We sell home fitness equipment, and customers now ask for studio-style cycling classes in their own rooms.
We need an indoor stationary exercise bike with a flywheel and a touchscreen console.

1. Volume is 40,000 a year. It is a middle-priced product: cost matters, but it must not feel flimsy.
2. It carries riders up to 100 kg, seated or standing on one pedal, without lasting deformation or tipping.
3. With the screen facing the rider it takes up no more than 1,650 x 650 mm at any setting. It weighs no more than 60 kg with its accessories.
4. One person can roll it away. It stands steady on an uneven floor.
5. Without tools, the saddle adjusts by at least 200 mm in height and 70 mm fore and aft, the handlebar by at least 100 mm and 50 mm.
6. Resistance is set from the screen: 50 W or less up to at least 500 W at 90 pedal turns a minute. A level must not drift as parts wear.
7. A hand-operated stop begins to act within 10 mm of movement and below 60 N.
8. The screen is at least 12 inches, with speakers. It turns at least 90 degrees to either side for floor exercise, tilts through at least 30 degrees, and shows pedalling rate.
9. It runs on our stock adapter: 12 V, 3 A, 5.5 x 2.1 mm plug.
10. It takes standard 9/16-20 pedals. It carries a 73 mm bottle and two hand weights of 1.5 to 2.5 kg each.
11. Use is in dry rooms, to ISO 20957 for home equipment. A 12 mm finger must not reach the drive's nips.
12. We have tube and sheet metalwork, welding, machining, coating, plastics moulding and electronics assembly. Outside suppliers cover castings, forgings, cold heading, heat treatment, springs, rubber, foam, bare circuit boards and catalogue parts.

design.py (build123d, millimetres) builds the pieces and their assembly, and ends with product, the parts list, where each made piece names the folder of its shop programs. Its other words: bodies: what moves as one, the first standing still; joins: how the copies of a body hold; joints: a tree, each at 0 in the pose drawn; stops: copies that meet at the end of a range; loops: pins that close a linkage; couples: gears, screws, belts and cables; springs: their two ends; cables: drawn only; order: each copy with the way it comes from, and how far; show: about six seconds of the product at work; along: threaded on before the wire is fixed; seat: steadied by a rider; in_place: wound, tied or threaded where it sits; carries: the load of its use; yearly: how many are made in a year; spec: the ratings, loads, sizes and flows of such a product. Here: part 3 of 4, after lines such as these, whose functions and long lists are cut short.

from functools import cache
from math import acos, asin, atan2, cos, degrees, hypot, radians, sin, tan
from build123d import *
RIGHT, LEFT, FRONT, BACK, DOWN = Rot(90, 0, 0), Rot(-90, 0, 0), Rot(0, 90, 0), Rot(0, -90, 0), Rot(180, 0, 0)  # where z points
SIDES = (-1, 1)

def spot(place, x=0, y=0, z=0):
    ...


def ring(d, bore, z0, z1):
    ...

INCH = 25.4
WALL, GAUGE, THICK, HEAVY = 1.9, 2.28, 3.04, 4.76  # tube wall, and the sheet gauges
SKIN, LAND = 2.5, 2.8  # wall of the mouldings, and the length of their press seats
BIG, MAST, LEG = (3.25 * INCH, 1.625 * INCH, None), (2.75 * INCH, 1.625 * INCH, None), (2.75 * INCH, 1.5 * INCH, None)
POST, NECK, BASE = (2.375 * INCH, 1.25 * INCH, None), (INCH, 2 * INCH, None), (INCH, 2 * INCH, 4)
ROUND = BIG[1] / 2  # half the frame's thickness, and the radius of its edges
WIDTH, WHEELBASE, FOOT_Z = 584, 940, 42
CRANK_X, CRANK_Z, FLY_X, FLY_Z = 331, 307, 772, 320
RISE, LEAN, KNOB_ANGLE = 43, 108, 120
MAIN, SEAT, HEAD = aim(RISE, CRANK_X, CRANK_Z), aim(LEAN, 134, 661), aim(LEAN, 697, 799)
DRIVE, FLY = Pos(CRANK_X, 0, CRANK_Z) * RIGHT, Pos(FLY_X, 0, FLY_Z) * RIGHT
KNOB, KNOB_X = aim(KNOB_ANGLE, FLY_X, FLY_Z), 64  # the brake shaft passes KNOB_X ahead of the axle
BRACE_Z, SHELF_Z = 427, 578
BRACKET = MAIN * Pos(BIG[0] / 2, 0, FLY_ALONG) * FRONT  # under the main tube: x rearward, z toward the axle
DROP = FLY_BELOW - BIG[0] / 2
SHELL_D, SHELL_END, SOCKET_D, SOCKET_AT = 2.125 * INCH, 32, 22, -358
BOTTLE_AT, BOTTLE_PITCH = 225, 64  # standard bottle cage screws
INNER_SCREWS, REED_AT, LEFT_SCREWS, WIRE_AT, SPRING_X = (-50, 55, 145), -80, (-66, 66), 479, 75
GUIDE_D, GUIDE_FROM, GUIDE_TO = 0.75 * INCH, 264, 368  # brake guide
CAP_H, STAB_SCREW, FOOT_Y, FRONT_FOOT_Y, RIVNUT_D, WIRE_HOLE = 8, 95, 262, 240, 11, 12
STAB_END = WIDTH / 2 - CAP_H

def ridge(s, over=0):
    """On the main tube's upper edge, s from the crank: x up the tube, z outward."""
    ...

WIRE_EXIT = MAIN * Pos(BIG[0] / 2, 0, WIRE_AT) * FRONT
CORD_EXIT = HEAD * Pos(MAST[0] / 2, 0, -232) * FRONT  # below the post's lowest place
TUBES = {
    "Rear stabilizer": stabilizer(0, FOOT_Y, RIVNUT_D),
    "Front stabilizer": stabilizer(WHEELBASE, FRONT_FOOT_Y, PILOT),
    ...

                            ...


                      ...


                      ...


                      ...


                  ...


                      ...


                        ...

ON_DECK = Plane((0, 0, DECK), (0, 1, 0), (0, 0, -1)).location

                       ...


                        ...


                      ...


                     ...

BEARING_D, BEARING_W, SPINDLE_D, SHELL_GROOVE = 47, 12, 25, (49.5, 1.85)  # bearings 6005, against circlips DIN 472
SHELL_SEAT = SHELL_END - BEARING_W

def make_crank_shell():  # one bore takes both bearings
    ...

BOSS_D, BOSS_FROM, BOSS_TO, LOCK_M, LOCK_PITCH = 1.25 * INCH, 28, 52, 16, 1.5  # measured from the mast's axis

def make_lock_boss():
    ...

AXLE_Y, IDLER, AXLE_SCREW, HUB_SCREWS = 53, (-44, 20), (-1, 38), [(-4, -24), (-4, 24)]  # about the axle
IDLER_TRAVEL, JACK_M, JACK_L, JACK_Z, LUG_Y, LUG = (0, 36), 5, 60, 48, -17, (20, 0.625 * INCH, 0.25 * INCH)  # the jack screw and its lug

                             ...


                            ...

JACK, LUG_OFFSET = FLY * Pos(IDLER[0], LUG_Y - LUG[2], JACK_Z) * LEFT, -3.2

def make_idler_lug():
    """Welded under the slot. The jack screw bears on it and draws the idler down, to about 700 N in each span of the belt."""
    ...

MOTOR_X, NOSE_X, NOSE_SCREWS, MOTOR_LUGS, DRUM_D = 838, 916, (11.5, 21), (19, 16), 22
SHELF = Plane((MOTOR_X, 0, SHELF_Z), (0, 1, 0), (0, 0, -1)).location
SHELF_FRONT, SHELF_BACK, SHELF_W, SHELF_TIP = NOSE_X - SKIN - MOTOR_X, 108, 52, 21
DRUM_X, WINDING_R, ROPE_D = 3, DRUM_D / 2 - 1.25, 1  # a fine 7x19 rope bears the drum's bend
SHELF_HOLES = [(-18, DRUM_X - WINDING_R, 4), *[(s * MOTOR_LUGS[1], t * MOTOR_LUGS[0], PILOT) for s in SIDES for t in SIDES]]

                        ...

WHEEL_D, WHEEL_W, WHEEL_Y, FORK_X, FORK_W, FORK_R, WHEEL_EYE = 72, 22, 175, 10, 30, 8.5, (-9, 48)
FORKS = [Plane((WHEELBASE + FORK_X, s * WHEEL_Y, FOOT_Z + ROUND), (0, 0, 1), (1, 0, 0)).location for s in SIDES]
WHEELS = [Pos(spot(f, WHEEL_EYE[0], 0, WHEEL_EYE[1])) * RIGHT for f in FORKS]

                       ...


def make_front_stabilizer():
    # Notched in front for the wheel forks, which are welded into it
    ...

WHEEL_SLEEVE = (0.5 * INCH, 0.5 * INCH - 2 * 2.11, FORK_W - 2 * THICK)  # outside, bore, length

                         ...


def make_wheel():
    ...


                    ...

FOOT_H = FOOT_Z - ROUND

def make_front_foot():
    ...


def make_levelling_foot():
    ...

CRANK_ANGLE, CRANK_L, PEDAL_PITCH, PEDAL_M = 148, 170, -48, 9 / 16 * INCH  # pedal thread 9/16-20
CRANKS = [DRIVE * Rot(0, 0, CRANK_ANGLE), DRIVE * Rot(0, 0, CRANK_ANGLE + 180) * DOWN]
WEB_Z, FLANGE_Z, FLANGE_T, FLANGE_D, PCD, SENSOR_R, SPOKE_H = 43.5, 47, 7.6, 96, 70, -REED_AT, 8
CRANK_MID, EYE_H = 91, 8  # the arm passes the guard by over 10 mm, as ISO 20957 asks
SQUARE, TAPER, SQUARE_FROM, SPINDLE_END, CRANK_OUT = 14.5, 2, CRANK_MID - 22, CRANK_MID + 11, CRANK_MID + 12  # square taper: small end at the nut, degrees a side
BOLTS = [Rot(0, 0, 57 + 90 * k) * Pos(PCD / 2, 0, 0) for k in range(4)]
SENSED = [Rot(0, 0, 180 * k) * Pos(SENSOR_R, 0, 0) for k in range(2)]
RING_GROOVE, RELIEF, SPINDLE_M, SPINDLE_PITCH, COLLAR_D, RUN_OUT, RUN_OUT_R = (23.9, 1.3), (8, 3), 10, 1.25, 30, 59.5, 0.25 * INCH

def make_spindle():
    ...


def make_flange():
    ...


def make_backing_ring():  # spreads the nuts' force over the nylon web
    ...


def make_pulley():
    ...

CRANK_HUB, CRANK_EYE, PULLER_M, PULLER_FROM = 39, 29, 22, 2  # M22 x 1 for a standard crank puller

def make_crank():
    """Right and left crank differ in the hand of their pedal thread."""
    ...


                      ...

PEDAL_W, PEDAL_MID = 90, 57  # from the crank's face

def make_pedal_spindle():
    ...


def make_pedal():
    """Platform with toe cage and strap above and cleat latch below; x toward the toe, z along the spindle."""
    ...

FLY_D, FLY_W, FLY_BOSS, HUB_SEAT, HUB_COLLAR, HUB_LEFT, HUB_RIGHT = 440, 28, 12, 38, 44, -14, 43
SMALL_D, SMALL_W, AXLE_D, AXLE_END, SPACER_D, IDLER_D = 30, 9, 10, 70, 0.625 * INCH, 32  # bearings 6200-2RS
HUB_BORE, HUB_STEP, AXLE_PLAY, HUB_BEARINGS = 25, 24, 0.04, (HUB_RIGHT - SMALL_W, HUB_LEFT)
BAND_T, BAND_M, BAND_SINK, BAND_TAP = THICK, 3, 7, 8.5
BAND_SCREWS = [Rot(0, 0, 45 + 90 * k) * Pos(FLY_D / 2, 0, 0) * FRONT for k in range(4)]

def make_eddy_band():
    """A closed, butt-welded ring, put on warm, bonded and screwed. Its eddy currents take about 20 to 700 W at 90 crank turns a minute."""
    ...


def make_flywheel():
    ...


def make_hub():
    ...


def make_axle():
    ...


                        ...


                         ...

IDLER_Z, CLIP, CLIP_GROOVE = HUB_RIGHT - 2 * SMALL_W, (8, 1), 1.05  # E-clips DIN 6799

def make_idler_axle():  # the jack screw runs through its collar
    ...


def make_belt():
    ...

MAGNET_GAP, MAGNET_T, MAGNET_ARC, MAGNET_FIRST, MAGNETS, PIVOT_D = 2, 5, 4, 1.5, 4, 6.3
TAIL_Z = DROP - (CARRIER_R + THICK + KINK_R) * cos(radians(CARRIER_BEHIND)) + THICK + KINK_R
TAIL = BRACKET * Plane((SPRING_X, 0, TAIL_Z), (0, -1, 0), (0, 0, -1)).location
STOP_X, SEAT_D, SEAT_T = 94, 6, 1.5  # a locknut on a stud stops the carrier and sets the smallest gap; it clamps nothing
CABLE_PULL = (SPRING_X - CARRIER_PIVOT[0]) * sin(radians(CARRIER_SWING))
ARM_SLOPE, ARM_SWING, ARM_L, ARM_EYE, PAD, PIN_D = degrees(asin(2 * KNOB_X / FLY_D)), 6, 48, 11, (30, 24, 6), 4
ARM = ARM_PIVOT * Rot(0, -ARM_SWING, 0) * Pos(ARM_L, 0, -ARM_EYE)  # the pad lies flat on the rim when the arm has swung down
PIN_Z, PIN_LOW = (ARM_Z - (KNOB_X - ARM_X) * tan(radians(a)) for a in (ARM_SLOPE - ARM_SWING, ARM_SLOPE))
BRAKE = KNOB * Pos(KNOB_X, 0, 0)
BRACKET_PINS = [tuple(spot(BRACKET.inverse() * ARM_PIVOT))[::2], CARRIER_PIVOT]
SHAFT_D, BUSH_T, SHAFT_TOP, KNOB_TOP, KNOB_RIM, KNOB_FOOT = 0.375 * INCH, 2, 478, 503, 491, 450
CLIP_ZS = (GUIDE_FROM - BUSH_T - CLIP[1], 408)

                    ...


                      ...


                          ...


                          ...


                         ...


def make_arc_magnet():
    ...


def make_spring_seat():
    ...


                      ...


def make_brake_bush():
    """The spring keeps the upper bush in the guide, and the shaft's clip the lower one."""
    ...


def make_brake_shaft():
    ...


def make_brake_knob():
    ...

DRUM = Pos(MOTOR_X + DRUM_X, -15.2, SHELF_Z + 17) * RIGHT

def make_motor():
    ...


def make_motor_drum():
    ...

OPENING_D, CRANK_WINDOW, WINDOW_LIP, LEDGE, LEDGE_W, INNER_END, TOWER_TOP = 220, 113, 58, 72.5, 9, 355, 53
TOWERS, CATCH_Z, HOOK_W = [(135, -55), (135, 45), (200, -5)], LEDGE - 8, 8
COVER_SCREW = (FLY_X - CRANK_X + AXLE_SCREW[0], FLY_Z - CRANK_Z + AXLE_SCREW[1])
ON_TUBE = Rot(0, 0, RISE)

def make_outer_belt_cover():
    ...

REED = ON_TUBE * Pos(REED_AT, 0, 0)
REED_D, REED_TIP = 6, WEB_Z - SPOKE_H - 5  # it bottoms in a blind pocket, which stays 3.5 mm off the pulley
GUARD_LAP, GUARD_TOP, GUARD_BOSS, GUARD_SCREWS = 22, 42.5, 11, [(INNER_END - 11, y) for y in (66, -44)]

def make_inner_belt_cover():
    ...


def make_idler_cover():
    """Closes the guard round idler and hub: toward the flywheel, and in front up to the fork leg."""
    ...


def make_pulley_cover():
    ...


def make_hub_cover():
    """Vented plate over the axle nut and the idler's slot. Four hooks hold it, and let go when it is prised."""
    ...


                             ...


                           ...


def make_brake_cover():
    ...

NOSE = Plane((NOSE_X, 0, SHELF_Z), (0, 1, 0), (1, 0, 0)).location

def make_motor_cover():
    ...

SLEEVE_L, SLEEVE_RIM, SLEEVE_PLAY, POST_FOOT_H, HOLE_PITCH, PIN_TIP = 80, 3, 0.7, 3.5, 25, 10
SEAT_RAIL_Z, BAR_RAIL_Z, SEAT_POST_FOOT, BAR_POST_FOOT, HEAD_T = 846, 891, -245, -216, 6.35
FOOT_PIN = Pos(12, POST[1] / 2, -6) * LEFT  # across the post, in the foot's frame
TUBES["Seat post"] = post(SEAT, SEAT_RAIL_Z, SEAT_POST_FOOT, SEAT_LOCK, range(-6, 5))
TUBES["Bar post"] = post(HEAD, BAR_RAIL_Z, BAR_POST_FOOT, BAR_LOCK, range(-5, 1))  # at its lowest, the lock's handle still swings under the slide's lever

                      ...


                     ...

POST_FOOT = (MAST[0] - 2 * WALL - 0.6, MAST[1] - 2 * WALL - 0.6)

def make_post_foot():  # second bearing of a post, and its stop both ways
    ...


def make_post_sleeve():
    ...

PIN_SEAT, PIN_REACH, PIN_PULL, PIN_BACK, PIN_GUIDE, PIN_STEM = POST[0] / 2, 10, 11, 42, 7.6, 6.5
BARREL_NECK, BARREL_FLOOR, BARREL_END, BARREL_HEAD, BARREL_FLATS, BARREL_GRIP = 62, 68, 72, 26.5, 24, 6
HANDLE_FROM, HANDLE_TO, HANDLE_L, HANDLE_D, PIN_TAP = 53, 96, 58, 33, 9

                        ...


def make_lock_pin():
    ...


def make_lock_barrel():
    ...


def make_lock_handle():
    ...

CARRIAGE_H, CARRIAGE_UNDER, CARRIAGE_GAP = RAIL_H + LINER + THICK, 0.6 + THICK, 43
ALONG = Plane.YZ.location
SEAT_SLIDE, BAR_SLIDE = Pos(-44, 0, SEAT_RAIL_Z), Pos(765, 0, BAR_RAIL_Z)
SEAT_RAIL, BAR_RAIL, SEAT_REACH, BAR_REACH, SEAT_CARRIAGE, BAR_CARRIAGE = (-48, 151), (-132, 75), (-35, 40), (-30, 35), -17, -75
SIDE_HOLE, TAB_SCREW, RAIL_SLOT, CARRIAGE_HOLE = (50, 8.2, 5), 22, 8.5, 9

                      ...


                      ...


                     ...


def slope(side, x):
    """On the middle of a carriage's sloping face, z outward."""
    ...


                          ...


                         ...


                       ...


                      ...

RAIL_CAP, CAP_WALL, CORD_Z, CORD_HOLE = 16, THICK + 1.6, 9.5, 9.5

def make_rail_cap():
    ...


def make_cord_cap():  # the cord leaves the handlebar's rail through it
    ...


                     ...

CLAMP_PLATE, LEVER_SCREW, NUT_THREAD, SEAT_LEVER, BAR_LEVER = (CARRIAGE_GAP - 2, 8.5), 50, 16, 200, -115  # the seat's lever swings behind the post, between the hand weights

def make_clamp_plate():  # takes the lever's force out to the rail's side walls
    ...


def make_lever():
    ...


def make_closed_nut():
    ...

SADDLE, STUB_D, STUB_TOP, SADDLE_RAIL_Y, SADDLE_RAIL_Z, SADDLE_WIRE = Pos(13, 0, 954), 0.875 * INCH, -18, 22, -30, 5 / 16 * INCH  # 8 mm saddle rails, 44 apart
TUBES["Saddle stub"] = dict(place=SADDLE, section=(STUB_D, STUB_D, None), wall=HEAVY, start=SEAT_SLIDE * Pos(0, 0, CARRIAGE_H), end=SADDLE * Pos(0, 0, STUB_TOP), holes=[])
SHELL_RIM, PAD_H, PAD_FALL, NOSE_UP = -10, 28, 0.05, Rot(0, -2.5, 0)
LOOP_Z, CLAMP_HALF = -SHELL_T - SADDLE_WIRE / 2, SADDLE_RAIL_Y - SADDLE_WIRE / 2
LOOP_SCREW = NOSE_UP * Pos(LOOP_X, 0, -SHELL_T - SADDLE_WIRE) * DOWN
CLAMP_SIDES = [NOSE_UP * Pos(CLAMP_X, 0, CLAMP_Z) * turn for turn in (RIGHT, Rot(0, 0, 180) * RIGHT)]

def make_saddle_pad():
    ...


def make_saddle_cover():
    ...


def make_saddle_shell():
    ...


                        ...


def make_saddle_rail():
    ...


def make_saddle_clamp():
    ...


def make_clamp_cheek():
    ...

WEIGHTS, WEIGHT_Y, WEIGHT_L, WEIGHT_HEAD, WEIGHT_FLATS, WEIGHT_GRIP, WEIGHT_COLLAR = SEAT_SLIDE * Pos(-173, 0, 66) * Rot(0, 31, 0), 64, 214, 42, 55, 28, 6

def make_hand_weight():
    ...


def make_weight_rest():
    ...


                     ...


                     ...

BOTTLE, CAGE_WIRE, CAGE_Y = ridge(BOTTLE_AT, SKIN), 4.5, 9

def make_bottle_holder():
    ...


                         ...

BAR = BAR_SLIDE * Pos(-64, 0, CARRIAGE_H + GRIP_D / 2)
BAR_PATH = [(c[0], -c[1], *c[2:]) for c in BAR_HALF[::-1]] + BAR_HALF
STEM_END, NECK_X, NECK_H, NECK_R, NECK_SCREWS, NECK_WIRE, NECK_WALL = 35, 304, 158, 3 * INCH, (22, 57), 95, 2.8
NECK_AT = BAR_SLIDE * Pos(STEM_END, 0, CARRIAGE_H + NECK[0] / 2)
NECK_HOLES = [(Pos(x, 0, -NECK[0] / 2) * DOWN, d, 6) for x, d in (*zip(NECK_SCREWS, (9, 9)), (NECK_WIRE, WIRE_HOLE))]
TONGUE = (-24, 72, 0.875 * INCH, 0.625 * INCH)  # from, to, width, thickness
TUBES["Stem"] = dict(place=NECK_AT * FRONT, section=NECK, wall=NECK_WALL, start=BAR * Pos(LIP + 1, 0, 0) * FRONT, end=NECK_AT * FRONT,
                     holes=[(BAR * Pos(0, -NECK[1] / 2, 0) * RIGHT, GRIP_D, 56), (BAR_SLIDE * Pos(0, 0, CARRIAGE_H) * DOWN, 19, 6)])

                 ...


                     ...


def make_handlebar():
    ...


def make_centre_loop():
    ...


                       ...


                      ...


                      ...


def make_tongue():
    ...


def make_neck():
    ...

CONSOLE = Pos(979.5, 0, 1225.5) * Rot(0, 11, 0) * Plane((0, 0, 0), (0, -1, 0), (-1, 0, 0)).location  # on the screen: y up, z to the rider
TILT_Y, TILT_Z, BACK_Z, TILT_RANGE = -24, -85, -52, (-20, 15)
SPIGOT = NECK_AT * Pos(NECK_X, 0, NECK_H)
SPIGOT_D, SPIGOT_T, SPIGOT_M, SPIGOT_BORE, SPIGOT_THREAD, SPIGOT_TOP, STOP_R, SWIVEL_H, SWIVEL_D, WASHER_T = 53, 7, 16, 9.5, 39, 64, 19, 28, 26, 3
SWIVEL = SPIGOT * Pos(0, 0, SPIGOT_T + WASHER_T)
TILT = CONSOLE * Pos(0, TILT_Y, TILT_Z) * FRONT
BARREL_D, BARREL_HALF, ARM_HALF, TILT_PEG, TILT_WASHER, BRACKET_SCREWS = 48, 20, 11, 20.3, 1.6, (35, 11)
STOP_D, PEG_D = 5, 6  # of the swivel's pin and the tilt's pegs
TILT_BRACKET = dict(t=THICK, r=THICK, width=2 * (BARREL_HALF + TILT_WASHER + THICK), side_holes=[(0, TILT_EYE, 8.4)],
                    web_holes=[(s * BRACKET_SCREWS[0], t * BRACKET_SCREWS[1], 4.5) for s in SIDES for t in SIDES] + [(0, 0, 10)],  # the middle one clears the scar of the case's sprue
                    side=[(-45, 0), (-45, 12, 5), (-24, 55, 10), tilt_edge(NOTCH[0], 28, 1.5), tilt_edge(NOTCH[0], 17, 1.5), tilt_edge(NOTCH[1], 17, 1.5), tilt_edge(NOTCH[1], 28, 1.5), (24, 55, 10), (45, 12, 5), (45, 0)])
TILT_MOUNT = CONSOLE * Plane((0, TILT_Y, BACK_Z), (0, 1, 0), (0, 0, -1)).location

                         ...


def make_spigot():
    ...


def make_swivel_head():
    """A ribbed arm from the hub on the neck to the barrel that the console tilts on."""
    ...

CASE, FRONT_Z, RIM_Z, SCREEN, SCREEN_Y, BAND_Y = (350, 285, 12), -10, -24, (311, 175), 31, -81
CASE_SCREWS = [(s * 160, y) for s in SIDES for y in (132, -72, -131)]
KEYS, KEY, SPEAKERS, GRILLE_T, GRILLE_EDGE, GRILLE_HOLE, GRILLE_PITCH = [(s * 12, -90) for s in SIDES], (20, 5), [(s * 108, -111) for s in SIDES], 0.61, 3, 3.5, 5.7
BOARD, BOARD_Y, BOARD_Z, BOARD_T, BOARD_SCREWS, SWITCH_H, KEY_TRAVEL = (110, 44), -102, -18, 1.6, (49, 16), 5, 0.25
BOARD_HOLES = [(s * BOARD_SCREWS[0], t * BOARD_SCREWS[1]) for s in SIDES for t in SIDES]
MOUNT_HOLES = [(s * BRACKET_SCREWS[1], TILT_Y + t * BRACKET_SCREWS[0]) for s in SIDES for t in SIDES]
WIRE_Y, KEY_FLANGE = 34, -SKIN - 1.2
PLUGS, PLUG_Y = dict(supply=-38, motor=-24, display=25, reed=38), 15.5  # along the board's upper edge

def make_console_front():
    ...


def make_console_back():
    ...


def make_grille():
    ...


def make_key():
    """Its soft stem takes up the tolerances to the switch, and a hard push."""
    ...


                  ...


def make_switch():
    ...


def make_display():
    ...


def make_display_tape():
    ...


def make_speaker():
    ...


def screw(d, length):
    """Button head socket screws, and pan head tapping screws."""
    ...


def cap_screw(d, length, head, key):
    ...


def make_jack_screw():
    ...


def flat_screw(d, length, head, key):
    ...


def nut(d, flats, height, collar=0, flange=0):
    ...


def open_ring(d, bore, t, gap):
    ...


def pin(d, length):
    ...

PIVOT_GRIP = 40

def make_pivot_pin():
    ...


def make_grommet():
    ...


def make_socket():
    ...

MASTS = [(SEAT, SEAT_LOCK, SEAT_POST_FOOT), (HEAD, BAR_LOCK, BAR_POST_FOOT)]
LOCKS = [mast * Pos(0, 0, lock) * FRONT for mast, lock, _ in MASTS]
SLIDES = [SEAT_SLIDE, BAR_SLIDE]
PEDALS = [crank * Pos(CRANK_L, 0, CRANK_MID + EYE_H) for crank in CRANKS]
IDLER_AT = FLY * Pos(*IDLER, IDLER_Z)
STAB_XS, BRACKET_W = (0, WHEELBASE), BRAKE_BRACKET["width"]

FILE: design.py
LEFT_CRANK, LEFT_HUB = Pos(CRANK_X, 0, CRANK_Z) * Rot(0, -RISE, 0) * LEFT, FLY * DOWN
WAVE_T = 0.5  # spring washers keep the preload of the screws that clamp a cover to an axle plate

PLATE_SCREWS = [at * Pos(0, 0, AXLE_Y + HEAVY + SKIN) for at in (DRIVE * Pos(*COVER_SCREW), *[LEFT_HUB * Pos(*hole) for hole in HUB_SCREWS])]
PIVOTS = [BRACKET * Pos(x, BRACKET_W / 2, z) * LEFT for x, z in BRACKET_PINS]
SPRING_FOOT = BRACKET * Pos(SPRING_X, 0, GAUGE)
RIVETED = [Pos(x, s * STAB_SCREW, FOOT_Z + ROUND) for x in STAB_XS for s in SIDES] + [Pos(0, s * FOOT_Y, FOOT_H) * DOWN for s in SIDES]
TUBE_AT = {name: sizes["place"] for name, sizes in TUBES.items()}


if __name__ == "__main__":
    end_cap, wheel_fork, wheel, levelling_foot, front_foot = make_end_cap(), make_wheel_fork(), make_wheel(), make_levelling_foot(), make_front_foot()
    lock_boss, lock_pin, lock_handle, sleeve, post_foot = make_lock_boss(), make_lock_pin(), make_lock_handle(), make_post_sleeve(), make_post_foot()
    crank, crank_cap, pedal, pedal_spindle, flange_screw = make_crank(), make_crank_cap(), make_pedal(), make_pedal_spindle(), flat_screw(8, 25, 17.9, 5)
    long_spacer, band_screw, arc_magnet, spring_seat, brake_bush = make_long_spacer(), flat_screw(BAND_M, 10, 6.7, 2), make_arc_magnet(), make_spring_seat(), make_brake_bush()
    rail_cap, lever, closed_nut, cheek, weight = make_rail_cap(), make_lever(), make_closed_nut(), make_clamp_cheek(), make_hand_weight()
    rest_tab, strap, bar_plug, key, switch, speaker = make_rest_tab(), make_holder_strap(), make_bar_plug(), make_key(), make_switch(), make_speaker()
    wheel_sleeve, clamp_plate, rest_pad, post_head = make_wheel_sleeve(), make_clamp_plate(), make_rest_pad(), make_post_head()
    flange_nut, locknut, pivot_pin, grommet = nut(10, 15, 10, flange=21.8), nut(8, 13, 6.8, 2.4), make_pivot_pin(), make_grommet()
    lock_barrel, lock_spring, crank_nut = make_lock_barrel(), make_lock_spring(), nut(10, 14, 10, flange=19)
    assembly = Compound(children=[
        TUBE_AT["Base tube"] * make_base_tube(),  # Base tube-1
        TUBE_AT["Main tube"] * make_main_tube(),  # Main tube-1
        TUBE_AT["Seat tube"] * make_seat_tube(),  # Seat tube-1
        TUBE_AT["Brace"] * make_brace(),  # Brace-1
        TUBE_AT["Head tube"] * make_head_tube(),  # Head tube-1
        TUBE_AT["Brake guide"] * make_brake_guide(),  # Brake guide-1
        HEAD * make_right_leg(),  # Right leg-1
        HEAD * make_left_leg(),  # Left leg-1
        ON_DECK * make_rear_plate(),  # Rear plate-1
        Pos(WHEELBASE, 0, 0) * ON_DECK * make_front_plate(),  # Front plate-1
        DRIVE * make_crank_shell(),  # Crank shell-1
        *[at * lock_boss for at in LOCKS],  # Lock boss
        FLY * Pos(0, 0, AXLE_Y) * make_right_axle_plate(),  # Right axle plate-1
        JACK * make_idler_lug(),  # Idler lug-1
        FLY * Pos(0, 0, -AXLE_Y - HEAVY) * make_left_axle_plate(),  # Left axle plate-1
        SHELF * make_motor_plate(),  # Motor plate-1
        BRACKET * make_brake_bracket(),  # Brake bracket-1
        TUBE_AT["Rear stabilizer"] * make_rear_stabilizer(),  # Rear stabilizer-1
        TUBE_AT["Front stabilizer"] * make_front_stabilizer(),  # Front stabilizer-1
        *[at * ring(RIVNUT_D, 8, -15, 0) for at in RIVETED],  # Rivet nut M8
        *[at * Pos(0, 0, THICK) * screw(8, 25) for at in RIVETED[:4]],  # Stabilizer screw
        *[Pos(x, s * STAB_END, FOOT_Z) * turn * end_cap for x in STAB_XS for s, turn in zip(SIDES, (RIGHT, LEFT))],  # End cap
        *[Pos(0, s * FOOT_Y, 0) * levelling_foot for s in SIDES],  # Levelling foot
        *[Pos(WHEELBASE, s * FRONT_FOOT_Y, 0) * front_foot for s in SIDES],  # Front foot
        *[Pos(WHEELBASE, s * FRONT_FOOT_Y, FOOT_H - 8) * DOWN * screw(4.2, 19) for s in SIDES],  # Foot screw
        *[at * wheel_fork for at in FORKS],  # Wheel fork
        *[at * wheel for at in WHEELS],  # Wheel
        *[at * Pos(0, 0, -WHEEL_SLEEVE[2] / 2) * wheel_sleeve for at in WHEELS],  # Wheel sleeve
        *[at * turn * Pos(0, 0, FORK_W / 2) * screw(8, 40) for at, turn in zip(WHEELS, (Pos(), DOWN))],  # Wheel bolt
        *[at * turn * Pos(0, 0, FORK_W / 2) * locknut for at, turn in zip(WHEELS, (DOWN, Pos()))],  # Wheel nut
        ridge(SOCKET_AT) * make_socket(),  # Power socket-1
        *[at * Pos(0, 0, SHELL_SEAT - 1.75) * open_ring(SHELL_GROOVE[0], 41, 1.75, 6) for at in (DRIVE, DRIVE * DOWN)],  # Shell ring
        *[DRIVE * Pos(0, 0, z) * ring(BEARING_D, 32.6, 0, BEARING_W) for z in (SHELL_SEAT, -SHELL_END)],  # Crank bearing outer
        *[DRIVE * Pos(0, 0, z) * ring(32, SPINDLE_D, 0, BEARING_W) for z in (SHELL_SEAT, -SHELL_END)],  # Crank bearing inner
        CRANKS[0] * make_spindle(),  # Spindle-1
        DRIVE * Pos(0, 0, -SHELL_END - 1.2) * open_ring(31, RING_GROOVE[0], 1.2, 3),  # Snap ring-1
        CRANKS[0] * Pos(0, 0, FLANGE_Z) * make_flange(),  # Flange-1

        CRANKS[0] * make_pulley(),  # Pulley-1
        *[CRANKS[0] * at * Pos(0, 0, FLANGE_Z + FLANGE_T) * flange_screw for at in BOLTS],  # Pulley screw
        CRANKS[0] * Pos(0, 0, WEB_Z - THICK) * make_backing_ring(),  # Backing ring-1
        *[CRANKS[0] * at * Pos(0, 0, WEB_Z - THICK) * DOWN * locknut for at in BOLTS],  # Pulley nut
        *[CRANKS[0] * at * Pos(0, 0, WEB_Z - SPOKE_H) * pin(12, SPOKE_H) for at in SENSED],  # Sensor magnet
        CRANKS[0] * Pos(0, 0, CRANK_MID) * crank,  # Right crank-1
        CRANKS[1] * Pos(0, 0, CRANK_MID) * crank,  # Left crank-1
        *[at * Pos(0, 0, CRANK_MID) * crank_nut for at in CRANKS],  # Crank nut
        *[at * Pos(0, 0, CRANK_OUT) * crank_cap for at in CRANKS],  # Crank cap
        PEDALS[0] * pedal_spindle,  # Right pedal spindle-1
        PEDALS[1] * pedal_spindle,  # Left pedal spindle-1
        Pos(spot(PEDALS[0], z=PEDAL_MID)) * RIGHT * Rot(0, 0, PEDAL_PITCH) * pedal,  # Right pedal-1
        Pos(spot(PEDALS[1], z=PEDAL_MID)) * RIGHT * Rot(0, 0, PEDAL_PITCH) * pedal,  # Left pedal-1
        FLY * make_flywheel(),  # Flywheel-1
        FLY * make_eddy_band(),  # Eddy band-1
        *[FLY * at * Pos(0, 0, (6.7 - BAND_SINK) / 2) * band_screw for at in BAND_SCREWS],  # Band screw

        FLY * make_hub(),  # Hub-1
        *[FLY * Pos(0, 0, z) * ring(SMALL_D, 17, 0, SMALL_W) for z in HUB_BEARINGS],  # Hub bearing outer
        *[FLY * Pos(0, 0, z) * ring(16.4, AXLE_D, 0, SMALL_W) for z in HUB_BEARINGS],  # Hub bearing inner
        FLY * make_axle(),  # Axle-1
        *[FLY * Pos(0, 0, z) * long_spacer for z in (HUB_LEFT + SMALL_W, -AXLE_Y)],  # Long spacer
        FLY * Pos(0, 0, HUB_RIGHT) * make_short_spacer(),  # Short spacer-1
        *[at * Pos(0, 0, AXLE_Y + HEAVY) * flange_nut for at in (FLY, LEFT_HUB, FLY * Pos(*IDLER))],  # Axle nut
        IDLER_AT * ring(16.4, AXLE_D, 0, 2 * SMALL_W),  # Idler core-1
        IDLER_AT * ring(IDLER_D, 17, 0, 2 * SMALL_W),  # Idler roller-1
        FLY * Pos(*IDLER) * make_idler_axle(),  # Idler axle-1
        IDLER_AT * Pos(0, 0, -CLIP[1]) * open_ring(16, *CLIP, 6.8),  # Idler clip-1
        JACK * DOWN * make_jack_screw(),  # Jack screw-1
        DRIVE * make_belt(),  # Belt-1
        TAIL * make_carrier(),  # Carrier-1
        *[BRACKET * Pos(0, 0, DROP) * RIGHT * Rot(0, 0, k * MAGNET_ARC - MAGNET_FIRST - 90) * arc_magnet for k in range(MAGNETS)],  # Arc magnet
        BRACKET * Pos(STOP_X, 0, 0) * pin(5, 45),  # Stop stud-1
        BRACKET * Pos(STOP_X, 0, TAIL_Z) * nut(5, 8, 4.7, 1.5),  # Stop nut-1
        *[at * spring_seat for at in (SPRING_FOOT, TAIL * Pos(0, 0, THICK))],  # Spring seat
        SPRING_FOOT * Pos(0, 0, SEAT_T) * make_magnet_spring(),  # Magnet spring-1
        *[at * pivot_pin for at in PIVOTS],  # Pivot pin
        *[at * Pos(0, 0, -PIVOT_GRIP - 0.7) * open_ring(11, 5, 0.7, 4.2) for at in PIVOTS],  # Pivot clip
        ARM * make_brake_arm(),  # Brake arm-1
        ARM * Pos(0, 0, -PAD[2]) * make_brake_pad(),  # Brake pad-1
        BRAKE * make_brake_shaft(),  # Brake shaft-1
        BRAKE * Pos(0, 18, PIN_Z) * RIGHT * pin(PIN_D, 36),  # Brake pin-1
        *[BRAKE * at * brake_bush for at in (Pos(0, 0, GUIDE_FROM) * DOWN, Pos(0, 0, GUIDE_TO))],  # Brake bush
        *[BRAKE * Pos(0, 0, z) * open_ring(16, *CLIP, 6.8) for z in CLIP_ZS],  # Brake clip
        BRAKE * Pos(0, 0, CLIP_ZS[1] - 2) * ring(20, 10.5, 0, 2),  # Brake washer-1
        BRAKE * Pos(0, 0, GUIDE_TO + BUSH_T) * make_brake_spring(),  # Brake spring-1
        BRAKE * make_brake_knob(),  # Brake knob-1
        Pos(MOTOR_X, 0, SHELF_Z) * make_motor(),  # Motor-1
        DRUM * make_motor_drum(),  # Motor drum-1
        *[Pos(MOTOR_X + s * MOTOR_LUGS[0], t * MOTOR_LUGS[1], SHELF_Z + 2) * screw(4.2, 9.5) for s in SIDES for t in SIDES],  # Motor screw
        DRIVE * make_inner_belt_cover(),  # Inner belt cover-1
        *[DRIVE * ON_TUBE * Pos(s, 0, ROUND + SKIN) * screw(4.2, 9.5) for s in INNER_SCREWS],  # Inner cover screw
        DRIVE * make_idler_cover(),  # Idler cover-1
        *[DRIVE * Pos(*at, ROUND + SKIN) * screw(4.2, 9.5) for at in GUARD_SCREWS],  # Idler cover screw
        DRIVE * REED * Pos(0, 0, REED_TIP - 22) * pin(REED_D, 22),  # Reed switch-1
        DRIVE * make_outer_belt_cover(),  # Outer belt cover-1
        *[DRIVE * Pos(*at, TOWER_TOP - SKIN) * DOWN * screw(4.2, 13) for at in TOWERS],  # Outer cover screw
        DRIVE * make_pulley_cover(),  # Pulley cover-1
        DRIVE * make_hub_cover(),  # Hub cover-1
        LEFT_CRANK * make_left_crank_cover(),  # Left crank cover-1
        *[LEFT_CRANK * Pos(s, 0, ROUND + SKIN) * screw(4.2, 9.5) for s in LEFT_SCREWS],  # Left cover screw
        LEFT_HUB * make_left_hub_cover(),  # Left hub cover-1
        *[at * ring(9, 4.3, 0, WAVE_T) for at in PLATE_SCREWS],  # Spring washer
        *[at * Pos(0, 0, WAVE_T) * screw(4, 8) for at in PLATE_SCREWS],  # Plate screw
        KNOB * make_brake_cover(),  # Brake cover-1
        NOSE * make_motor_cover(),  # Motor cover-1
        *[NOSE * Pos(0, -z, 0) * screw(4.2, 9.5) for z in NOSE_SCREWS],  # Motor cover screw
        *[ridge(BOTTLE_AT + s) * ring(7, 5, -11, 0) for s in (0, BOTTLE_PITCH)],  # Rivet nut M5
        *[BOTTLE * Pos(s, 0, 0) * strap for s in (0, BOTTLE_PITCH)],  # Holder strap
        BOTTLE * make_bottle_holder(),  # Bottle holder-1
        *[BOTTLE * Pos(s, 0, WALL) * screw(5, 16) for s in (0, BOTTLE_PITCH)],  # Holder screw
        *[mast * sleeve for mast, _, _ in MASTS],  # Post sleeve
        *[mast * Pos(0, 0, foot + POST_FOOT_H) * DOWN * post_foot for mast, _, foot in MASTS],  # Post foot
        *[mast * Pos(0, 0, foot + POST_FOOT_H) * DOWN * FOOT_PIN * DOWN * pin(PIN_D, 32) for mast, _, foot in MASTS],  # Foot pin
        *[at * lock_pin for at in LOCKS],  # Lock pin
        *[at * lock_handle for at in LOCKS],  # Lock handle
        *[at * lock_barrel for at in LOCKS],  # Lock barrel
        *[at * Pos(0, 0, PIN_BACK) * lock_spring for at in LOCKS],  # Lock spring
        *[at * Pos(0, 0, BARREL_END + SKIN) * screw(4, 10) for at in LOCKS],  # Lock screw
        TUBE_AT["Seat post"] * make_seat_post(),  # Seat post-1
        TUBE_AT["Bar post"] * make_bar_post(),  # Bar post-1
        *[at * Pos(0, 0, -HEAD_T) * post_head for at in (SEAT_SLIDE * Pos(SEAT_RAIL[1], 0, 0) * Rot(0, 0, 180), BAR_SLIDE * Pos(BAR_RAIL[0], 0, 0))],  # Post head
        SEAT_SLIDE * make_seat_rail(),  # Seat rail-1
        BAR_SLIDE * make_bar_rail(),  # Bar rail-1
        *[at * Pos(ends[0], 0, 0) * Rot(0, 0, 180) * ALONG * rail_cap for at, ends in zip(SLIDES, (SEAT_RAIL, BAR_RAIL))],  # Rail cap
        BAR_SLIDE * Pos(BAR_RAIL[1], 0, 0) * ALONG * make_cord_cap(),  # Cord cap-1
        SEAT_SLIDE * Pos(SEAT_RAIL[1], 0, 0) * ALONG * make_flat_cap(),  # Flat cap-1
        SEAT_SLIDE * make_seat_carriage(),  # Seat carriage-1
        BAR_SLIDE * make_bar_carriage(),  # Bar carriage-1
        SEAT_SLIDE * make_seat_liner(),  # Seat liner-1
        BAR_SLIDE * make_bar_liner(),  # Bar liner-1
        *[at * Pos(0, 0, CARRIAGE_H) * closed_nut for at in SLIDES],  # Closed nut
        *[at * Pos(0, 0, -HEAVY) * clamp_plate for at in SLIDES],  # Clamp plate
        *[at * Pos(0, 0, -HEAVY) * Rot(0, 0, turn) * lever for at, turn in zip(SLIDES, (SEAT_LEVER, BAR_LEVER))],  # Lever
        TUBE_AT["Saddle stub"] * make_saddle_stub(),  # Saddle stub-1
        SADDLE * make_saddle_clamp(),  # Saddle clamp-1
        *[SADDLE * at * Pos(0, 0, CLAMP_HALF) * cheek for at in CLAMP_SIDES],  # Clamp cheek
        *[SADDLE * at * Pos(0, 0, CLAMP_HALF + SADDLE_WIRE + 3) * nut(8, 13, 6.8) for at in CLAMP_SIDES],  # Clamp nut
        SADDLE * NOSE_UP * make_saddle_rail(),  # Saddle rail-1
        SADDLE * LOOP_SCREW * ring(30, 5.3, 0, 1.5),  # Nose washer-1
        SADDLE * LOOP_SCREW * Pos(0, 0, 1.5) * screw(4.2, 9.5),  # Nose screw-1
        SADDLE * NOSE_UP * make_saddle_shell(),  # Saddle shell-1
        SADDLE * NOSE_UP * make_saddle_pad(),  # Saddle pad-1
        SADDLE * NOSE_UP * make_saddle_cover(),  # Saddle cover-1
        *[SEAT_SLIDE * slope(s, 0) * rest_pad for s in SIDES],  # Rest pad
        *[SEAT_SLIDE * slope(s, 0) * Pos(0, 0, THICK) * rest_tab for s in SIDES],  # Rest tab
        *[SEAT_SLIDE * slope(s, TAB_SCREW) * Pos(0, 0, 2 * THICK) * screw(5, 10) for s in SIDES],  # Rest screw
        SEAT_SLIDE * make_weight_rest(),  # Weight rest-1
        *[WEIGHTS * Pos(0, s * WEIGHT_Y, 0) * weight for s in SIDES],  # Hand weight
        BAR * make_handlebar(),  # Handlebar-1
        BAR * make_centre_loop(),  # Centre loop-1
        BAR * make_right_tape(),  # Right tape-1
        BAR * make_left_tape(),  # Left tape-1
        BAR * make_loop_tape(),  # Loop tape-1
        *[BAR * Plane(tip, z_dir=Vector(tip) - Vector(knee[:3])).location * bar_plug for tip, knee in (BAR_PATH[:2], BAR_PATH[:-3:-1])],  # Bar plug
        TUBE_AT["Stem"] * make_stem(),  # Stem-1
        NECK_AT * Pos(0, 0, NECK_WALL - NECK[0] / 2) * make_tongue(),  # Tongue-1
        NECK_AT * make_neck(),  # Neck-1
        *[NECK_AT * at * screw(8, 16) for at, _, _ in NECK_HOLES[:2]],  # Neck screw
        *[at * grommet for at in (WIRE_EXIT, NECK_AT * NECK_HOLES[2][0], CORD_EXIT)],  # Grommet
        SPIGOT * make_spigot(),  # Spigot-1
        SPIGOT * Pos(STOP_R, 0, 0) * pin(STOP_D, 20),  # Swivel stop-1
        *[SWIVEL * Pos(0, 0, z) * ring(30, 17, 0, WASHER_T) for z in (-WASHER_T, SWIVEL_H)],  # Swivel washer
        SWIVEL * make_swivel_head(),  # Swivel head-1
        SWIVEL * Pos(0, 0, SWIVEL_H + WASHER_T) * nut(16, 24, 14.8, 4.8),  # Swivel nut-1
        TILT_MOUNT * make_tilt_bracket(),  # Tilt bracket-1
        *[TILT * turn * Pos(0, 0, BARREL_HALF) * ring(16, 8.4, 0, TILT_WASHER) for turn in (Pos(), DOWN)],  # Tilt washer
        TILT * Pos(0, 0, TILT_BRACKET["width"] / 2) * cap_screw(8, 60, 13, 6),  # Tilt bolt-1
        TILT * DOWN * Pos(0, 0, TILT_BRACKET["width"] / 2) * locknut,  # Tilt nut-1

        *[CONSOLE * Pos(*at, BACK_Z - THICK) * DOWN * screw(4.2, 16) for at in MOUNT_HOLES],  # Mount screw
        CONSOLE * make_console_back(),  # Console back-1
        CONSOLE * make_console_front(),  # Console front-1
        *[CONSOLE * Pos(*at, FRONT_Z - SKIN) * DOWN * screw(3.5, 9.5) for at in CASE_SCREWS],  # Case screw
        CONSOLE * Pos(0, 0, -GRILLE_T) * make_grille(),  # Grille-1
        CONSOLE * Pos(0, SCREEN_Y, -SKIN) * make_display(),  # Display-1
        CONSOLE * Pos(0, SCREEN_Y, -SKIN) * make_display_tape(),  # Display tape-1
        *[CONSOLE * Pos(*at, -SKIN) * speaker for at in SPEAKERS],  # Speaker
        *[CONSOLE * Pos(*at) * key for at in KEYS],  # Key
        CONSOLE * Pos(0, BOARD_Y, BOARD_Z - BOARD_T) * make_board(),  # Board-1
        *[CONSOLE * Pos(*at, BOARD_Z) * switch for at in KEYS],  # Key switch
        *[CONSOLE * Pos(*at, BOARD_Z + 2) * pin(3.5, SWITCH_H - 2) for at in KEYS],  # Switch button
        *[CONSOLE * Pos(x, BOARD_Y + y, BOARD_Z - BOARD_T) * DOWN * screw(2.9, 9.5) for x, y in BOARD_HOLES],  # Board screw
    ])


def made(material, finish, *names, **more):
    return {n: dict(folder=n.lower().replace(" ", "_"), material=material, finish=finish, **more) for n in names}


def bought(what, *names, **more):
    return {n: dict(bought=what, **more) for n in names}


def thread(male, d, pitch, z0, z1, x=0, y=0):
    return {"male": male, "d": d, "pitch": pitch, "from": [x, y, z0], "to": [x, y, z1]}


def copies(*names):
    """Names of copies: "Wheel" is Wheel-1, "Wheel*2" is Wheel-1 and Wheel-2, "Wheel-2" is itself."""
    return [c for n in names for c in ([f"{n[:-2]}-{k + 1}" for k in range(int(n[-1]))] if "*" in n else [n if n[-1].isdigit() and "-" in n else n + "-1"])]


def joined(how, host, *names):
    return [[c, *copies(host), how] for c in copies(*names)]


def put(way, travel, *names):
    return {"put": [c for n in names for c in ([n] if n[0] == "@" else copies(n))], **({"from": list(way), "travel": travel} if way else {})}


def group(name, first, *steps):
    return {"group": name, "steps": [put(None, 0, first), *steps]}


def zdir(place):
    return Plane(place).z_dir


def joint(name, kind, on, place, travel=None, **more):
    return dict(name=name, type=kind, on=on, moves=name, at=place.position, axis=zdir(place), **({"range": list(travel)} if travel else {}), **more)

def via(body, place, x, y, z, way):
    return [body, spot(place, x, y, z), spot(place, *way) - place.position]


UP, AHEAD = (0, 0, 1), (1, 0, 0)
LOWER_PLUG, UPPER_PLUG = [via("frame", Pos(MOTOR_X, 0, SHELF_Z + 42), x, 0, 0, (-1, 0, 0)) for x in (20, -14)], [via("handlebar", NECK_AT, NECK_WIRE + x, 0, 0, AHEAD) for x in (25, 59)]
COIL = [via("bar post", HEAD * Rot(0, 0, 90 * k), 8, 0, -40 + 1.6 * k, (0, 1, 0.13)) for k in range(61)]
BOARD_FORK = via("console", CONSOLE, 0, -20, -32, (0, -1, 0))
CORD = [LOWER_PLUG[1], via("frame", CORD_EXIT, -14, 0, 15, (1, 0, -0.4)), via("frame", CORD_EXIT, 0, 0, 0, (0, 0, -1)), via("frame", CORD_EXIT, -2, 0, -20, (-0.4, 0, -1)),
        via("frame", HEAD, 3, 0, BAR_POST_FOOT, UP), via("bar post", HEAD, 5, -6, -50, UP), *COIL, via("bar post", BAR_SLIDE, -98, 0, 0, UP), via("bar post", BAR_SLIDE, -60, 11, CORD_Z, AHEAD), via("bar post", BAR_SLIDE, 45, 11, CORD_Z, AHEAD),
        via("bar post", BAR_SLIDE, BAR_RAIL[1] + RAIL_CAP, 0, CORD_Z, AHEAD), via("bar post", BAR_SLIDE, 122, 8, -18, AHEAD), via("handlebar", NECK_AT, NECK_WIRE + 14, 4, -40, (-0.4, 0, 1)),
        via("handlebar", NECK_AT, NECK_WIRE, 0, -NECK[0] / 2, UP), UPPER_PLUG[0]]
CONSOLE_LEAD = [UPPER_PLUG[1], via("handlebar", NECK_AT, NECK_X - NECK_R, 0, 0, AHEAD), via("handlebar", NECK_AT, NECK_X, 0, NECK_R, UP), via("handlebar", SPIGOT, 0, 0, 0, UP),
                via("handlebar", SPIGOT, 0, 0, SPIGOT_TOP, UP), via("console", CONSOLE, 0, WIRE_Y, BACK_Z - 25, (0, 0.2, 1)), via("console", CONSOLE, 0, WIRE_Y, BACK_Z, UP), BOARD_FORK]


def to_board(name):
    """Cores from the lower plug, inside cord and console lead, to their socket on the board."""
    return [LOWER_PLUG[0], *CORD, *CONSOLE_LEAD, via("console", CONSOLE, PLUGS[name], BOARD_Y + 40, -26, (0, -1, 0.4)), via("console", CONSOLE, PLUGS[name], BOARD_Y + PLUG_Y, BOARD_Z + 1, (0, -1, 0))]


def lower_wire(y):
    """Up the main tube, and over the motor plate beside the head tube."""
    return [via("frame", MAIN, 14, 4 * y, 60, UP), via("frame", MAIN, 0, 14 + y, 400, UP), via("frame", MAIN, 0, 14 + y, 460, UP), via("frame", WIRE_EXIT, y - 1.2, 1.5, 0, UP),
            via("frame", SHELF, 17, -116, -12 - y, (1, 0.6, 0)), via("frame", SHELF, 24, -92, -8 - y, (0, 1, 0)), via("frame", SHELF, 24, -30, -10 - y, (0, 1, -0.3)),
            via("frame", SHELF, 15, 24, -38 - y, (-0.6, 1, 0))]


CABLE_STOP = SHELF * Pos(*SHELF_HOLES[0][:2], WALL)
ADJUSTER = [via("frame", SHELF, -23, y, 16, (0, 1, 0)) for y in (-92, -58)]
SHEATH = [via("frame", SPRING_FOOT, 0, 0, -GAUGE - 8, (0, 0, -1)), via("frame", MAIN, 0, -13, 330, UP), via("frame", MAIN, 0, -15, 465, UP), via("frame", MAIN, 24, -10, 481, (1, 0.5, 0)), via("frame", WIRE_EXIT, 0, -1.5, 0, UP),
          via("frame", SHELF, -19, -SHELF_BACK - 8, 0, (-0.5, 0.4, 1)), *ADJUSTER, via("frame", SHELF, -21, -26, 30, (0, 1, 0)), via("frame", CABLE_STOP, 0, 0, 8, (0, 0, -1))]


def foot_gap(mast, foot, stop, way):
    """How far a post sinks until the rounded corner of its foot meets the stop's face."""
    corner = spot(stop.inverse() * mast, way * (POST_FOOT[0] / 2 - 1.1), 0, foot + 1)
    return (corner.Z - 1) / zdir(stop.inverse() * mast).Z


STEEL, STRONG, SHEET, NYLON = "mild steel S235", "structural steel S355", "steel DC01", "PA6"
DARK, GREY, PAINT, DARK_PAINT = "#66696e plastic", "#c4c7cb plastic", "#a4a8ad paint", "#66696e paint"
X, Y, Z, MAST_UP, TUBE_UP, KNOB_UP, SCREEN_OUT = Vector(1, 0, 0), Vector(0, 1, 0), Vector(0, 0, 1), zdir(HEAD), zdir(BOTTLE), zdir(KNOB), zdir(CONSOLE)
MAST_OUT, DRUM_TURN, LOCK_TURNS = zdir(LOCKS[0]), round(degrees(CABLE_PULL / WINDING_R)), 15
SEAT_TRAVEL, BAR_TRAVEL = ((-foot_gap(mast, foot, stop, way), -SLEEVE_L - POST_FOOT_H - foot) for (mast, _, foot), stop, way in zip(MASTS, (ridge(0), Pos(0, 0, SHELF_Z)), (1, -1)))
HUB_CLEAR = HUB_RIGHT - ROUND + SKIN + 1  # so far to the left, the hub's end passes the idler cover's floor
TAPPED = lambda at, d, pitch, depth: {"male": False, "d": d, "pitch": pitch, "from": at.position, "to": spot(at, z=-depth)}

product = {
    "name": "Indoor exercise bike with touchscreen console",
    "yearly": 40000,
    "pieces": {
        **made(STEEL, PAINT, "Base tube", "Main tube", "Seat tube", "Brace", "Head tube", "Brake guide", "Right leg", "Left leg", "Rear plate", "Front plate", "Crank shell",
               "Motor plate", "Brake bracket", "Rear stabilizer", "Front stabilizer", "Wheel fork", "Idler lug", "Neck", "Tilt bracket"),
        **made(STEEL, PAINT, "Lock boss", threads=[thread(False, LOCK_M, LOCK_PITCH, BOSS_TO, MAST[0] / 2)]),
        **made(STEEL, PAINT, "Right axle plate", threads=[thread(False, 4, 0.7, HEAVY, 0, *AXLE_SCREW)]),
        **made(STEEL, PAINT, "Left axle plate", threads=[thread(False, 4, 0.7, HEAVY, 0, *at) for at in HUB_SCREWS]),
        **made(STRONG, PAINT, "Seat carriage", threads=[TAPPED(slope(s, TAB_SCREW), 5, 0.8, THICK) for s in SIDES]),
        **made(STEEL, PAINT, "Rest pad", threads=[thread(False, 5, 0.8, THICK, 0, TAB_SCREW)]),
        **made(STEEL, PAINT, "Tongue", threads=[thread(False, 8, 1.25, TONGUE[3], 0, x) for x in NECK_SCREWS]),
        **made(STEEL, PAINT, "Spigot", threads=[thread(True, SPIGOT_M, 2, SPIGOT_TOP, SPIGOT_THREAD)]),
        **made(STRONG, "#d6d8da paint", "Seat post", "Bar post", "Post head", "Seat rail", "Bar rail"),
        **made(STRONG, PAINT, "Stem", "Bar carriage", "Saddle stub"),
        **made(STEEL, DARK_PAINT, "Handlebar", "Centre loop", "Bottle holder", "Holder strap"),
        **made(STEEL, "zinc steel", "Carrier", "Brake arm", "Brake shaft", "Long spacer", "Short spacer", "Wheel sleeve", "Flange", "Backing ring", "Clamp plate", "Hub"),
        **made("alloy steel 42CrMo4", "zinc steel", "Saddle rail"),
        **made(STRONG, DARK_PAINT, "Weight rest", "Rest tab"),
        **made("aluminium 3003-H14", "aluminium", "Eddy band"),
        **made("alloy steel 42CrMo4", "zinc steel", "Spindle", threads=[thread(True, SPINDLE_M, SPINDLE_PITCH, s * SPINDLE_END, s * CRANK_MID) for s in SIDES]),
        **made("steel C45", "zinc steel", "Axle", threads=[thread(True, AXLE_D, 1.5, s * AXLE_END, s * AXLE_Y) for s in SIDES]),
        **made("steel C45", "zinc steel", "Idler axle", threads=[thread(True, AXLE_D, 1.5, AXLE_END, AXLE_Y + 2), TAPPED(Pos(0, -SPACER_D / 2, JACK_Z) * RIGHT, JACK_M, 0.8, SPACER_D)]),
        # The left crank and left pedal have left-hand threads, which this list can't say
        **made("steel C45", DARK_PAINT, "Right crank", "Left crank", threads=[thread(False, PEDAL_M, INCH / 20, EYE_H, -EYE_H, CRANK_L), thread(False, PULLER_M, 1, CRANK_OUT - CRANK_MID, PULLER_FROM)]),
        **made("cold-heading steel C10C", "zinc steel", "Lock pin", threads=[thread(False, 4, 0.7, BARREL_END, BARREL_END - PIN_TAP)]),
        **made("cold-heading steel C10C", "zinc steel", "Lock barrel", threads=[thread(True, LOCK_M, LOCK_PITCH, PIN_SEAT, BARREL_NECK - 3)]),
        **made("cast iron", "#d6d8da paint", "Flywheel", threads=[TAPPED(at * Pos(0, 0, -BAND_T), BAND_M, 0.5, BAND_TAP) for at in BAND_SCREWS]),
        **made("cast iron", DARK_PAINT, "Hand weight"),
        **made("aluminium A380", PAINT, "Swivel head"),
        **made(SHEET, DARK_PAINT, "Grille"),
        **made("spring steel", "blackened steel", "Magnet spring", "Brake spring", "Lock spring"),
        **made("ABS", GREY, "Outer belt cover", "Inner belt cover", "Idler cover", "Pulley cover", "Hub cover", "Left crank cover", "Left hub cover", "Brake cover", "Motor cover",
               "Console front", "Console back"),
        **made("ABS", DARK, "Brake knob"),
        **made("TPE", DARK, "End cap", "Bar plug", "Crank cap"),
        **made("PP", DARK, "Wheel", "Rail cap", "Cord cap", "Flat cap"),
        **made("silicone", GREY, "Key"),
        **made(NYLON, DARK, "Post sleeve", "Post foot", "Lock handle"),
        **made("PA6-GF30", DARK, "Pulley", "Saddle shell", "Seat liner", "Bar liner"),
        **made("acetal (POM)", DARK, "Brake bush", "Spring seat"),
        **made("rubber", "black rubber", "Front foot"),
        **made("foam", DARK, "Saddle pad"),
        **made("PVC", DARK, "Saddle cover", flexible=True),  # soft leathercloth
        **made("felt", "grey felt", "Brake pad"),
        **made("FR4", "green plastic", "Board"),
        **bought("ISO7380 M8x25 with thread lock patch DIN 267-28", "Stabilizer screw"), **bought("ISO7380 M8x40", "Wheel bolt"),
        **bought("ISO7380 M8x16 with thread lock patch DIN 267-28", "Neck screw"),
        **bought("ISO7380 M5x16", "Holder screw"), **bought("ISO7380 M5x10", "Rest screw"), **bought("ISO7380 M4x8", "Plate screw"),
        **bought("ISO10642 M8x25", "Pulley screw"), **bought("ISO4017 M5x60", "Jack screw"), **bought("ISO4762 M8x60", "Tilt bolt"),
        **bought("ISO7380 M4x10", "Lock screw"), **bought("ISO10642 M3x10", "Band screw", material="stainless steel 304", finish="stainless"), **bought("ISO4032 M8", "Clamp nut"),
        **bought("TAPPING 4.2x9.5", "Motor screw", "Inner cover screw", "Idler cover screw", "Left cover screw", "Motor cover screw", "Nose screw"), **bought("TAPPING 4.2x13", "Outer cover screw"),
        **bought("TAPPING 4.2x16", "Mount screw"), **bought("TAPPING 4.2x19", "Foot screw"), **bought("TAPPING 3.5x9.5", "Case screw"), **bought("TAPPING 2.9x9.5", "Board screw"),
        **bought("ISO7040 M8", "Wheel nut", "Pulley nut", "Tilt nut"), **bought("DIN6799 5", "Pivot clip"), **bought("ISO7040 M5", "Stop nut"), **bought("ISO7040 M16", "Swivel nut"),
        **bought("ISO7089 M10", "Brake washer"), **bought("DIN137 M4", "Spring washer"), **bought("NYLON M16", "Swivel washer"), **bought("NYLON M8", "Tilt washer"), **bought("DIN6799 8", "Brake clip", "Idler clip"),
        **bought("STUD M5x45", "Stop stud"), **bought("MAGNET 12x8", "Sensor magnet"),
        **bought("hardened dowel pin ISO 8734 4x36", "Brake pin", material="steel", finish="steel"),
        **bought("hardened dowel pin ISO 8734 5x20", "Swivel stop", material="steel", finish="steel"),
        **bought("spring pin ISO 8752 4x32", "Foot pin", material="spring steel", finish="blackened steel"),
        **bought("BEARING 6005", "Crank bearing outer", "Crank bearing inner"),
        **bought("sealed ball bearing 6200-2RS", "Hub bearing outer", "Hub bearing inner", material="bearing steel 100Cr6", finish="steel"),
        **bought("serrated flange nut DIN 6923 M10", "Axle nut", material="steel", finish="zinc steel", threads=[thread(False, 10, 1.5, 0, 10)]),
        **bought("serrated flange nut JIS B 1190 M10x1.25", "Crank nut", material="steel", finish="zinc steel", threads=[thread(False, SPINDLE_M, SPINDLE_PITCH, 0, 10)]),
        **bought("penny washer 5.3x30x1.5", "Nose washer", material="steel", finish="zinc steel"),
        **bought("flush rivet nut M8", "Rivet nut M8", material="steel", finish="zinc steel", threads=[thread(False, 8, 1.25, 0, -15)]),
        **bought("flush rivet nut M5", "Rivet nut M5", material="steel", finish="zinc steel", threads=[thread(False, 5, 0.8, 0, -11)]),
        **bought("closed weld nut M8", "Closed nut", material="steel", finish=PAINT, threads=[thread(False, 8, 1.25, 0, NUT_THREAD)]),
        **bought("grooved clevis pin 6 mm, grip 40", "Pivot pin", material="steel", finish="zinc steel"),
        **bought("cable grommet for a 12 mm hole", "Grommet", material="rubber", finish="black rubber"),
        **bought("circlip DIN 471 25x1.2", "Snap ring", material="spring steel", finish="blackened steel"),
        **bought("circlip DIN 472 47x1.75", "Shell ring", material="spring steel", finish="blackened steel"),
        **bought("levelling foot M8, 46 mm", "Levelling foot", material="steel", finish=DARK, grams=35, threads=[thread(True, 8, 1.25, 38, 17)]),
        **bought("adjustable clamping lever M8x50", "Lever", material="zinc", finish=DARK_PAINT, grams=95, threads=[thread(True, 8, 1.25, LEVER_SCREW, 0)]),
        **bought("saddle clamp for 22.2 mm post and 8 mm rails", "Saddle clamp", material="steel", finish="blackened steel", grams=90,
                 threads=[{**TAPPED(at * Pos(0, 0, CLAMP_HALF + 20), 8, 1.25, 14), "male": True} for at in CLAMP_SIDES]),
        **bought("rail cheek of the saddle clamp, for 8 mm rails", "Clamp cheek", material="steel", finish="blackened steel", grams=20),
        **bought("right pedal 9/16-20 with toe cage and cleat latch", "Right pedal spindle", material="steel", finish="zinc steel", threads=[thread(True, PEDAL_M, INCH / 20, -13, 0)]),
        **bought("left pedal 9/16-20 left-hand with toe cage and cleat latch", "Left pedal spindle", material="steel", finish="zinc steel", threads=[thread(True, PEDAL_M, INCH / 20, -13, 0)]),
        **bought("right pedal 9/16-20 with toe cage and cleat latch", "Right pedal", material="PA6-GF30", finish=DARK, grams=300),
        **bought("left pedal 9/16-20 left-hand with toe cage and cleat latch", "Left pedal", material="PA6-GF30", finish=DARK, grams=300),
        **bought("flat idler with sealed ball bearings 32x18, bore 10", "Idler core", "Idler roller", material="steel", finish="zinc steel"),
        **bought("ribbed belt 6 PJ 1280", "Belt", material="rubber", finish="black rubber"),
        **bought("self-adhesive non-slip grip tape 25 x 0.5", "Right tape", "Left tape", "Loop tape", material="rubber", finish="black rubber"),
        **bought("NdFeB N35SH arc magnet R222 x 15 x 25 x 5", "Arc magnet", material="steel", finish="nickel", grams=14),  # poles alternate
        **bought("resistance gear motor 12 V 3 W 2 N m with worm, cable drum and potentiometer", "Motor", "Motor drum", material="ABS", finish=DARK),
        **bought("reed switch 6 mm with lead, 10 W", "Reed switch", material="ABS", finish=DARK),
        **bought("snap-in DC socket 5.5x2.1, 12 V 3 A", "Power socket", material="PA6", finish=DARK),
        **bought("14 inch touch display module 12 V 12 W with tablet board, radio and amplifier", "Display", material="glass", finish="#14181f plastic", grams=750),
        **bought("double-sided acrylic foam tape 4 x 0.8", "Display tape", material="foam", finish="black rubber"),
        **bought("speaker 70x36, 4 ohm 3 W", "Speaker", material="steel", finish=DARK, grams=45),
        **bought("tactile switch 6x6x5", "Key switch", "Switch button", material="PA6", finish=DARK),
    },
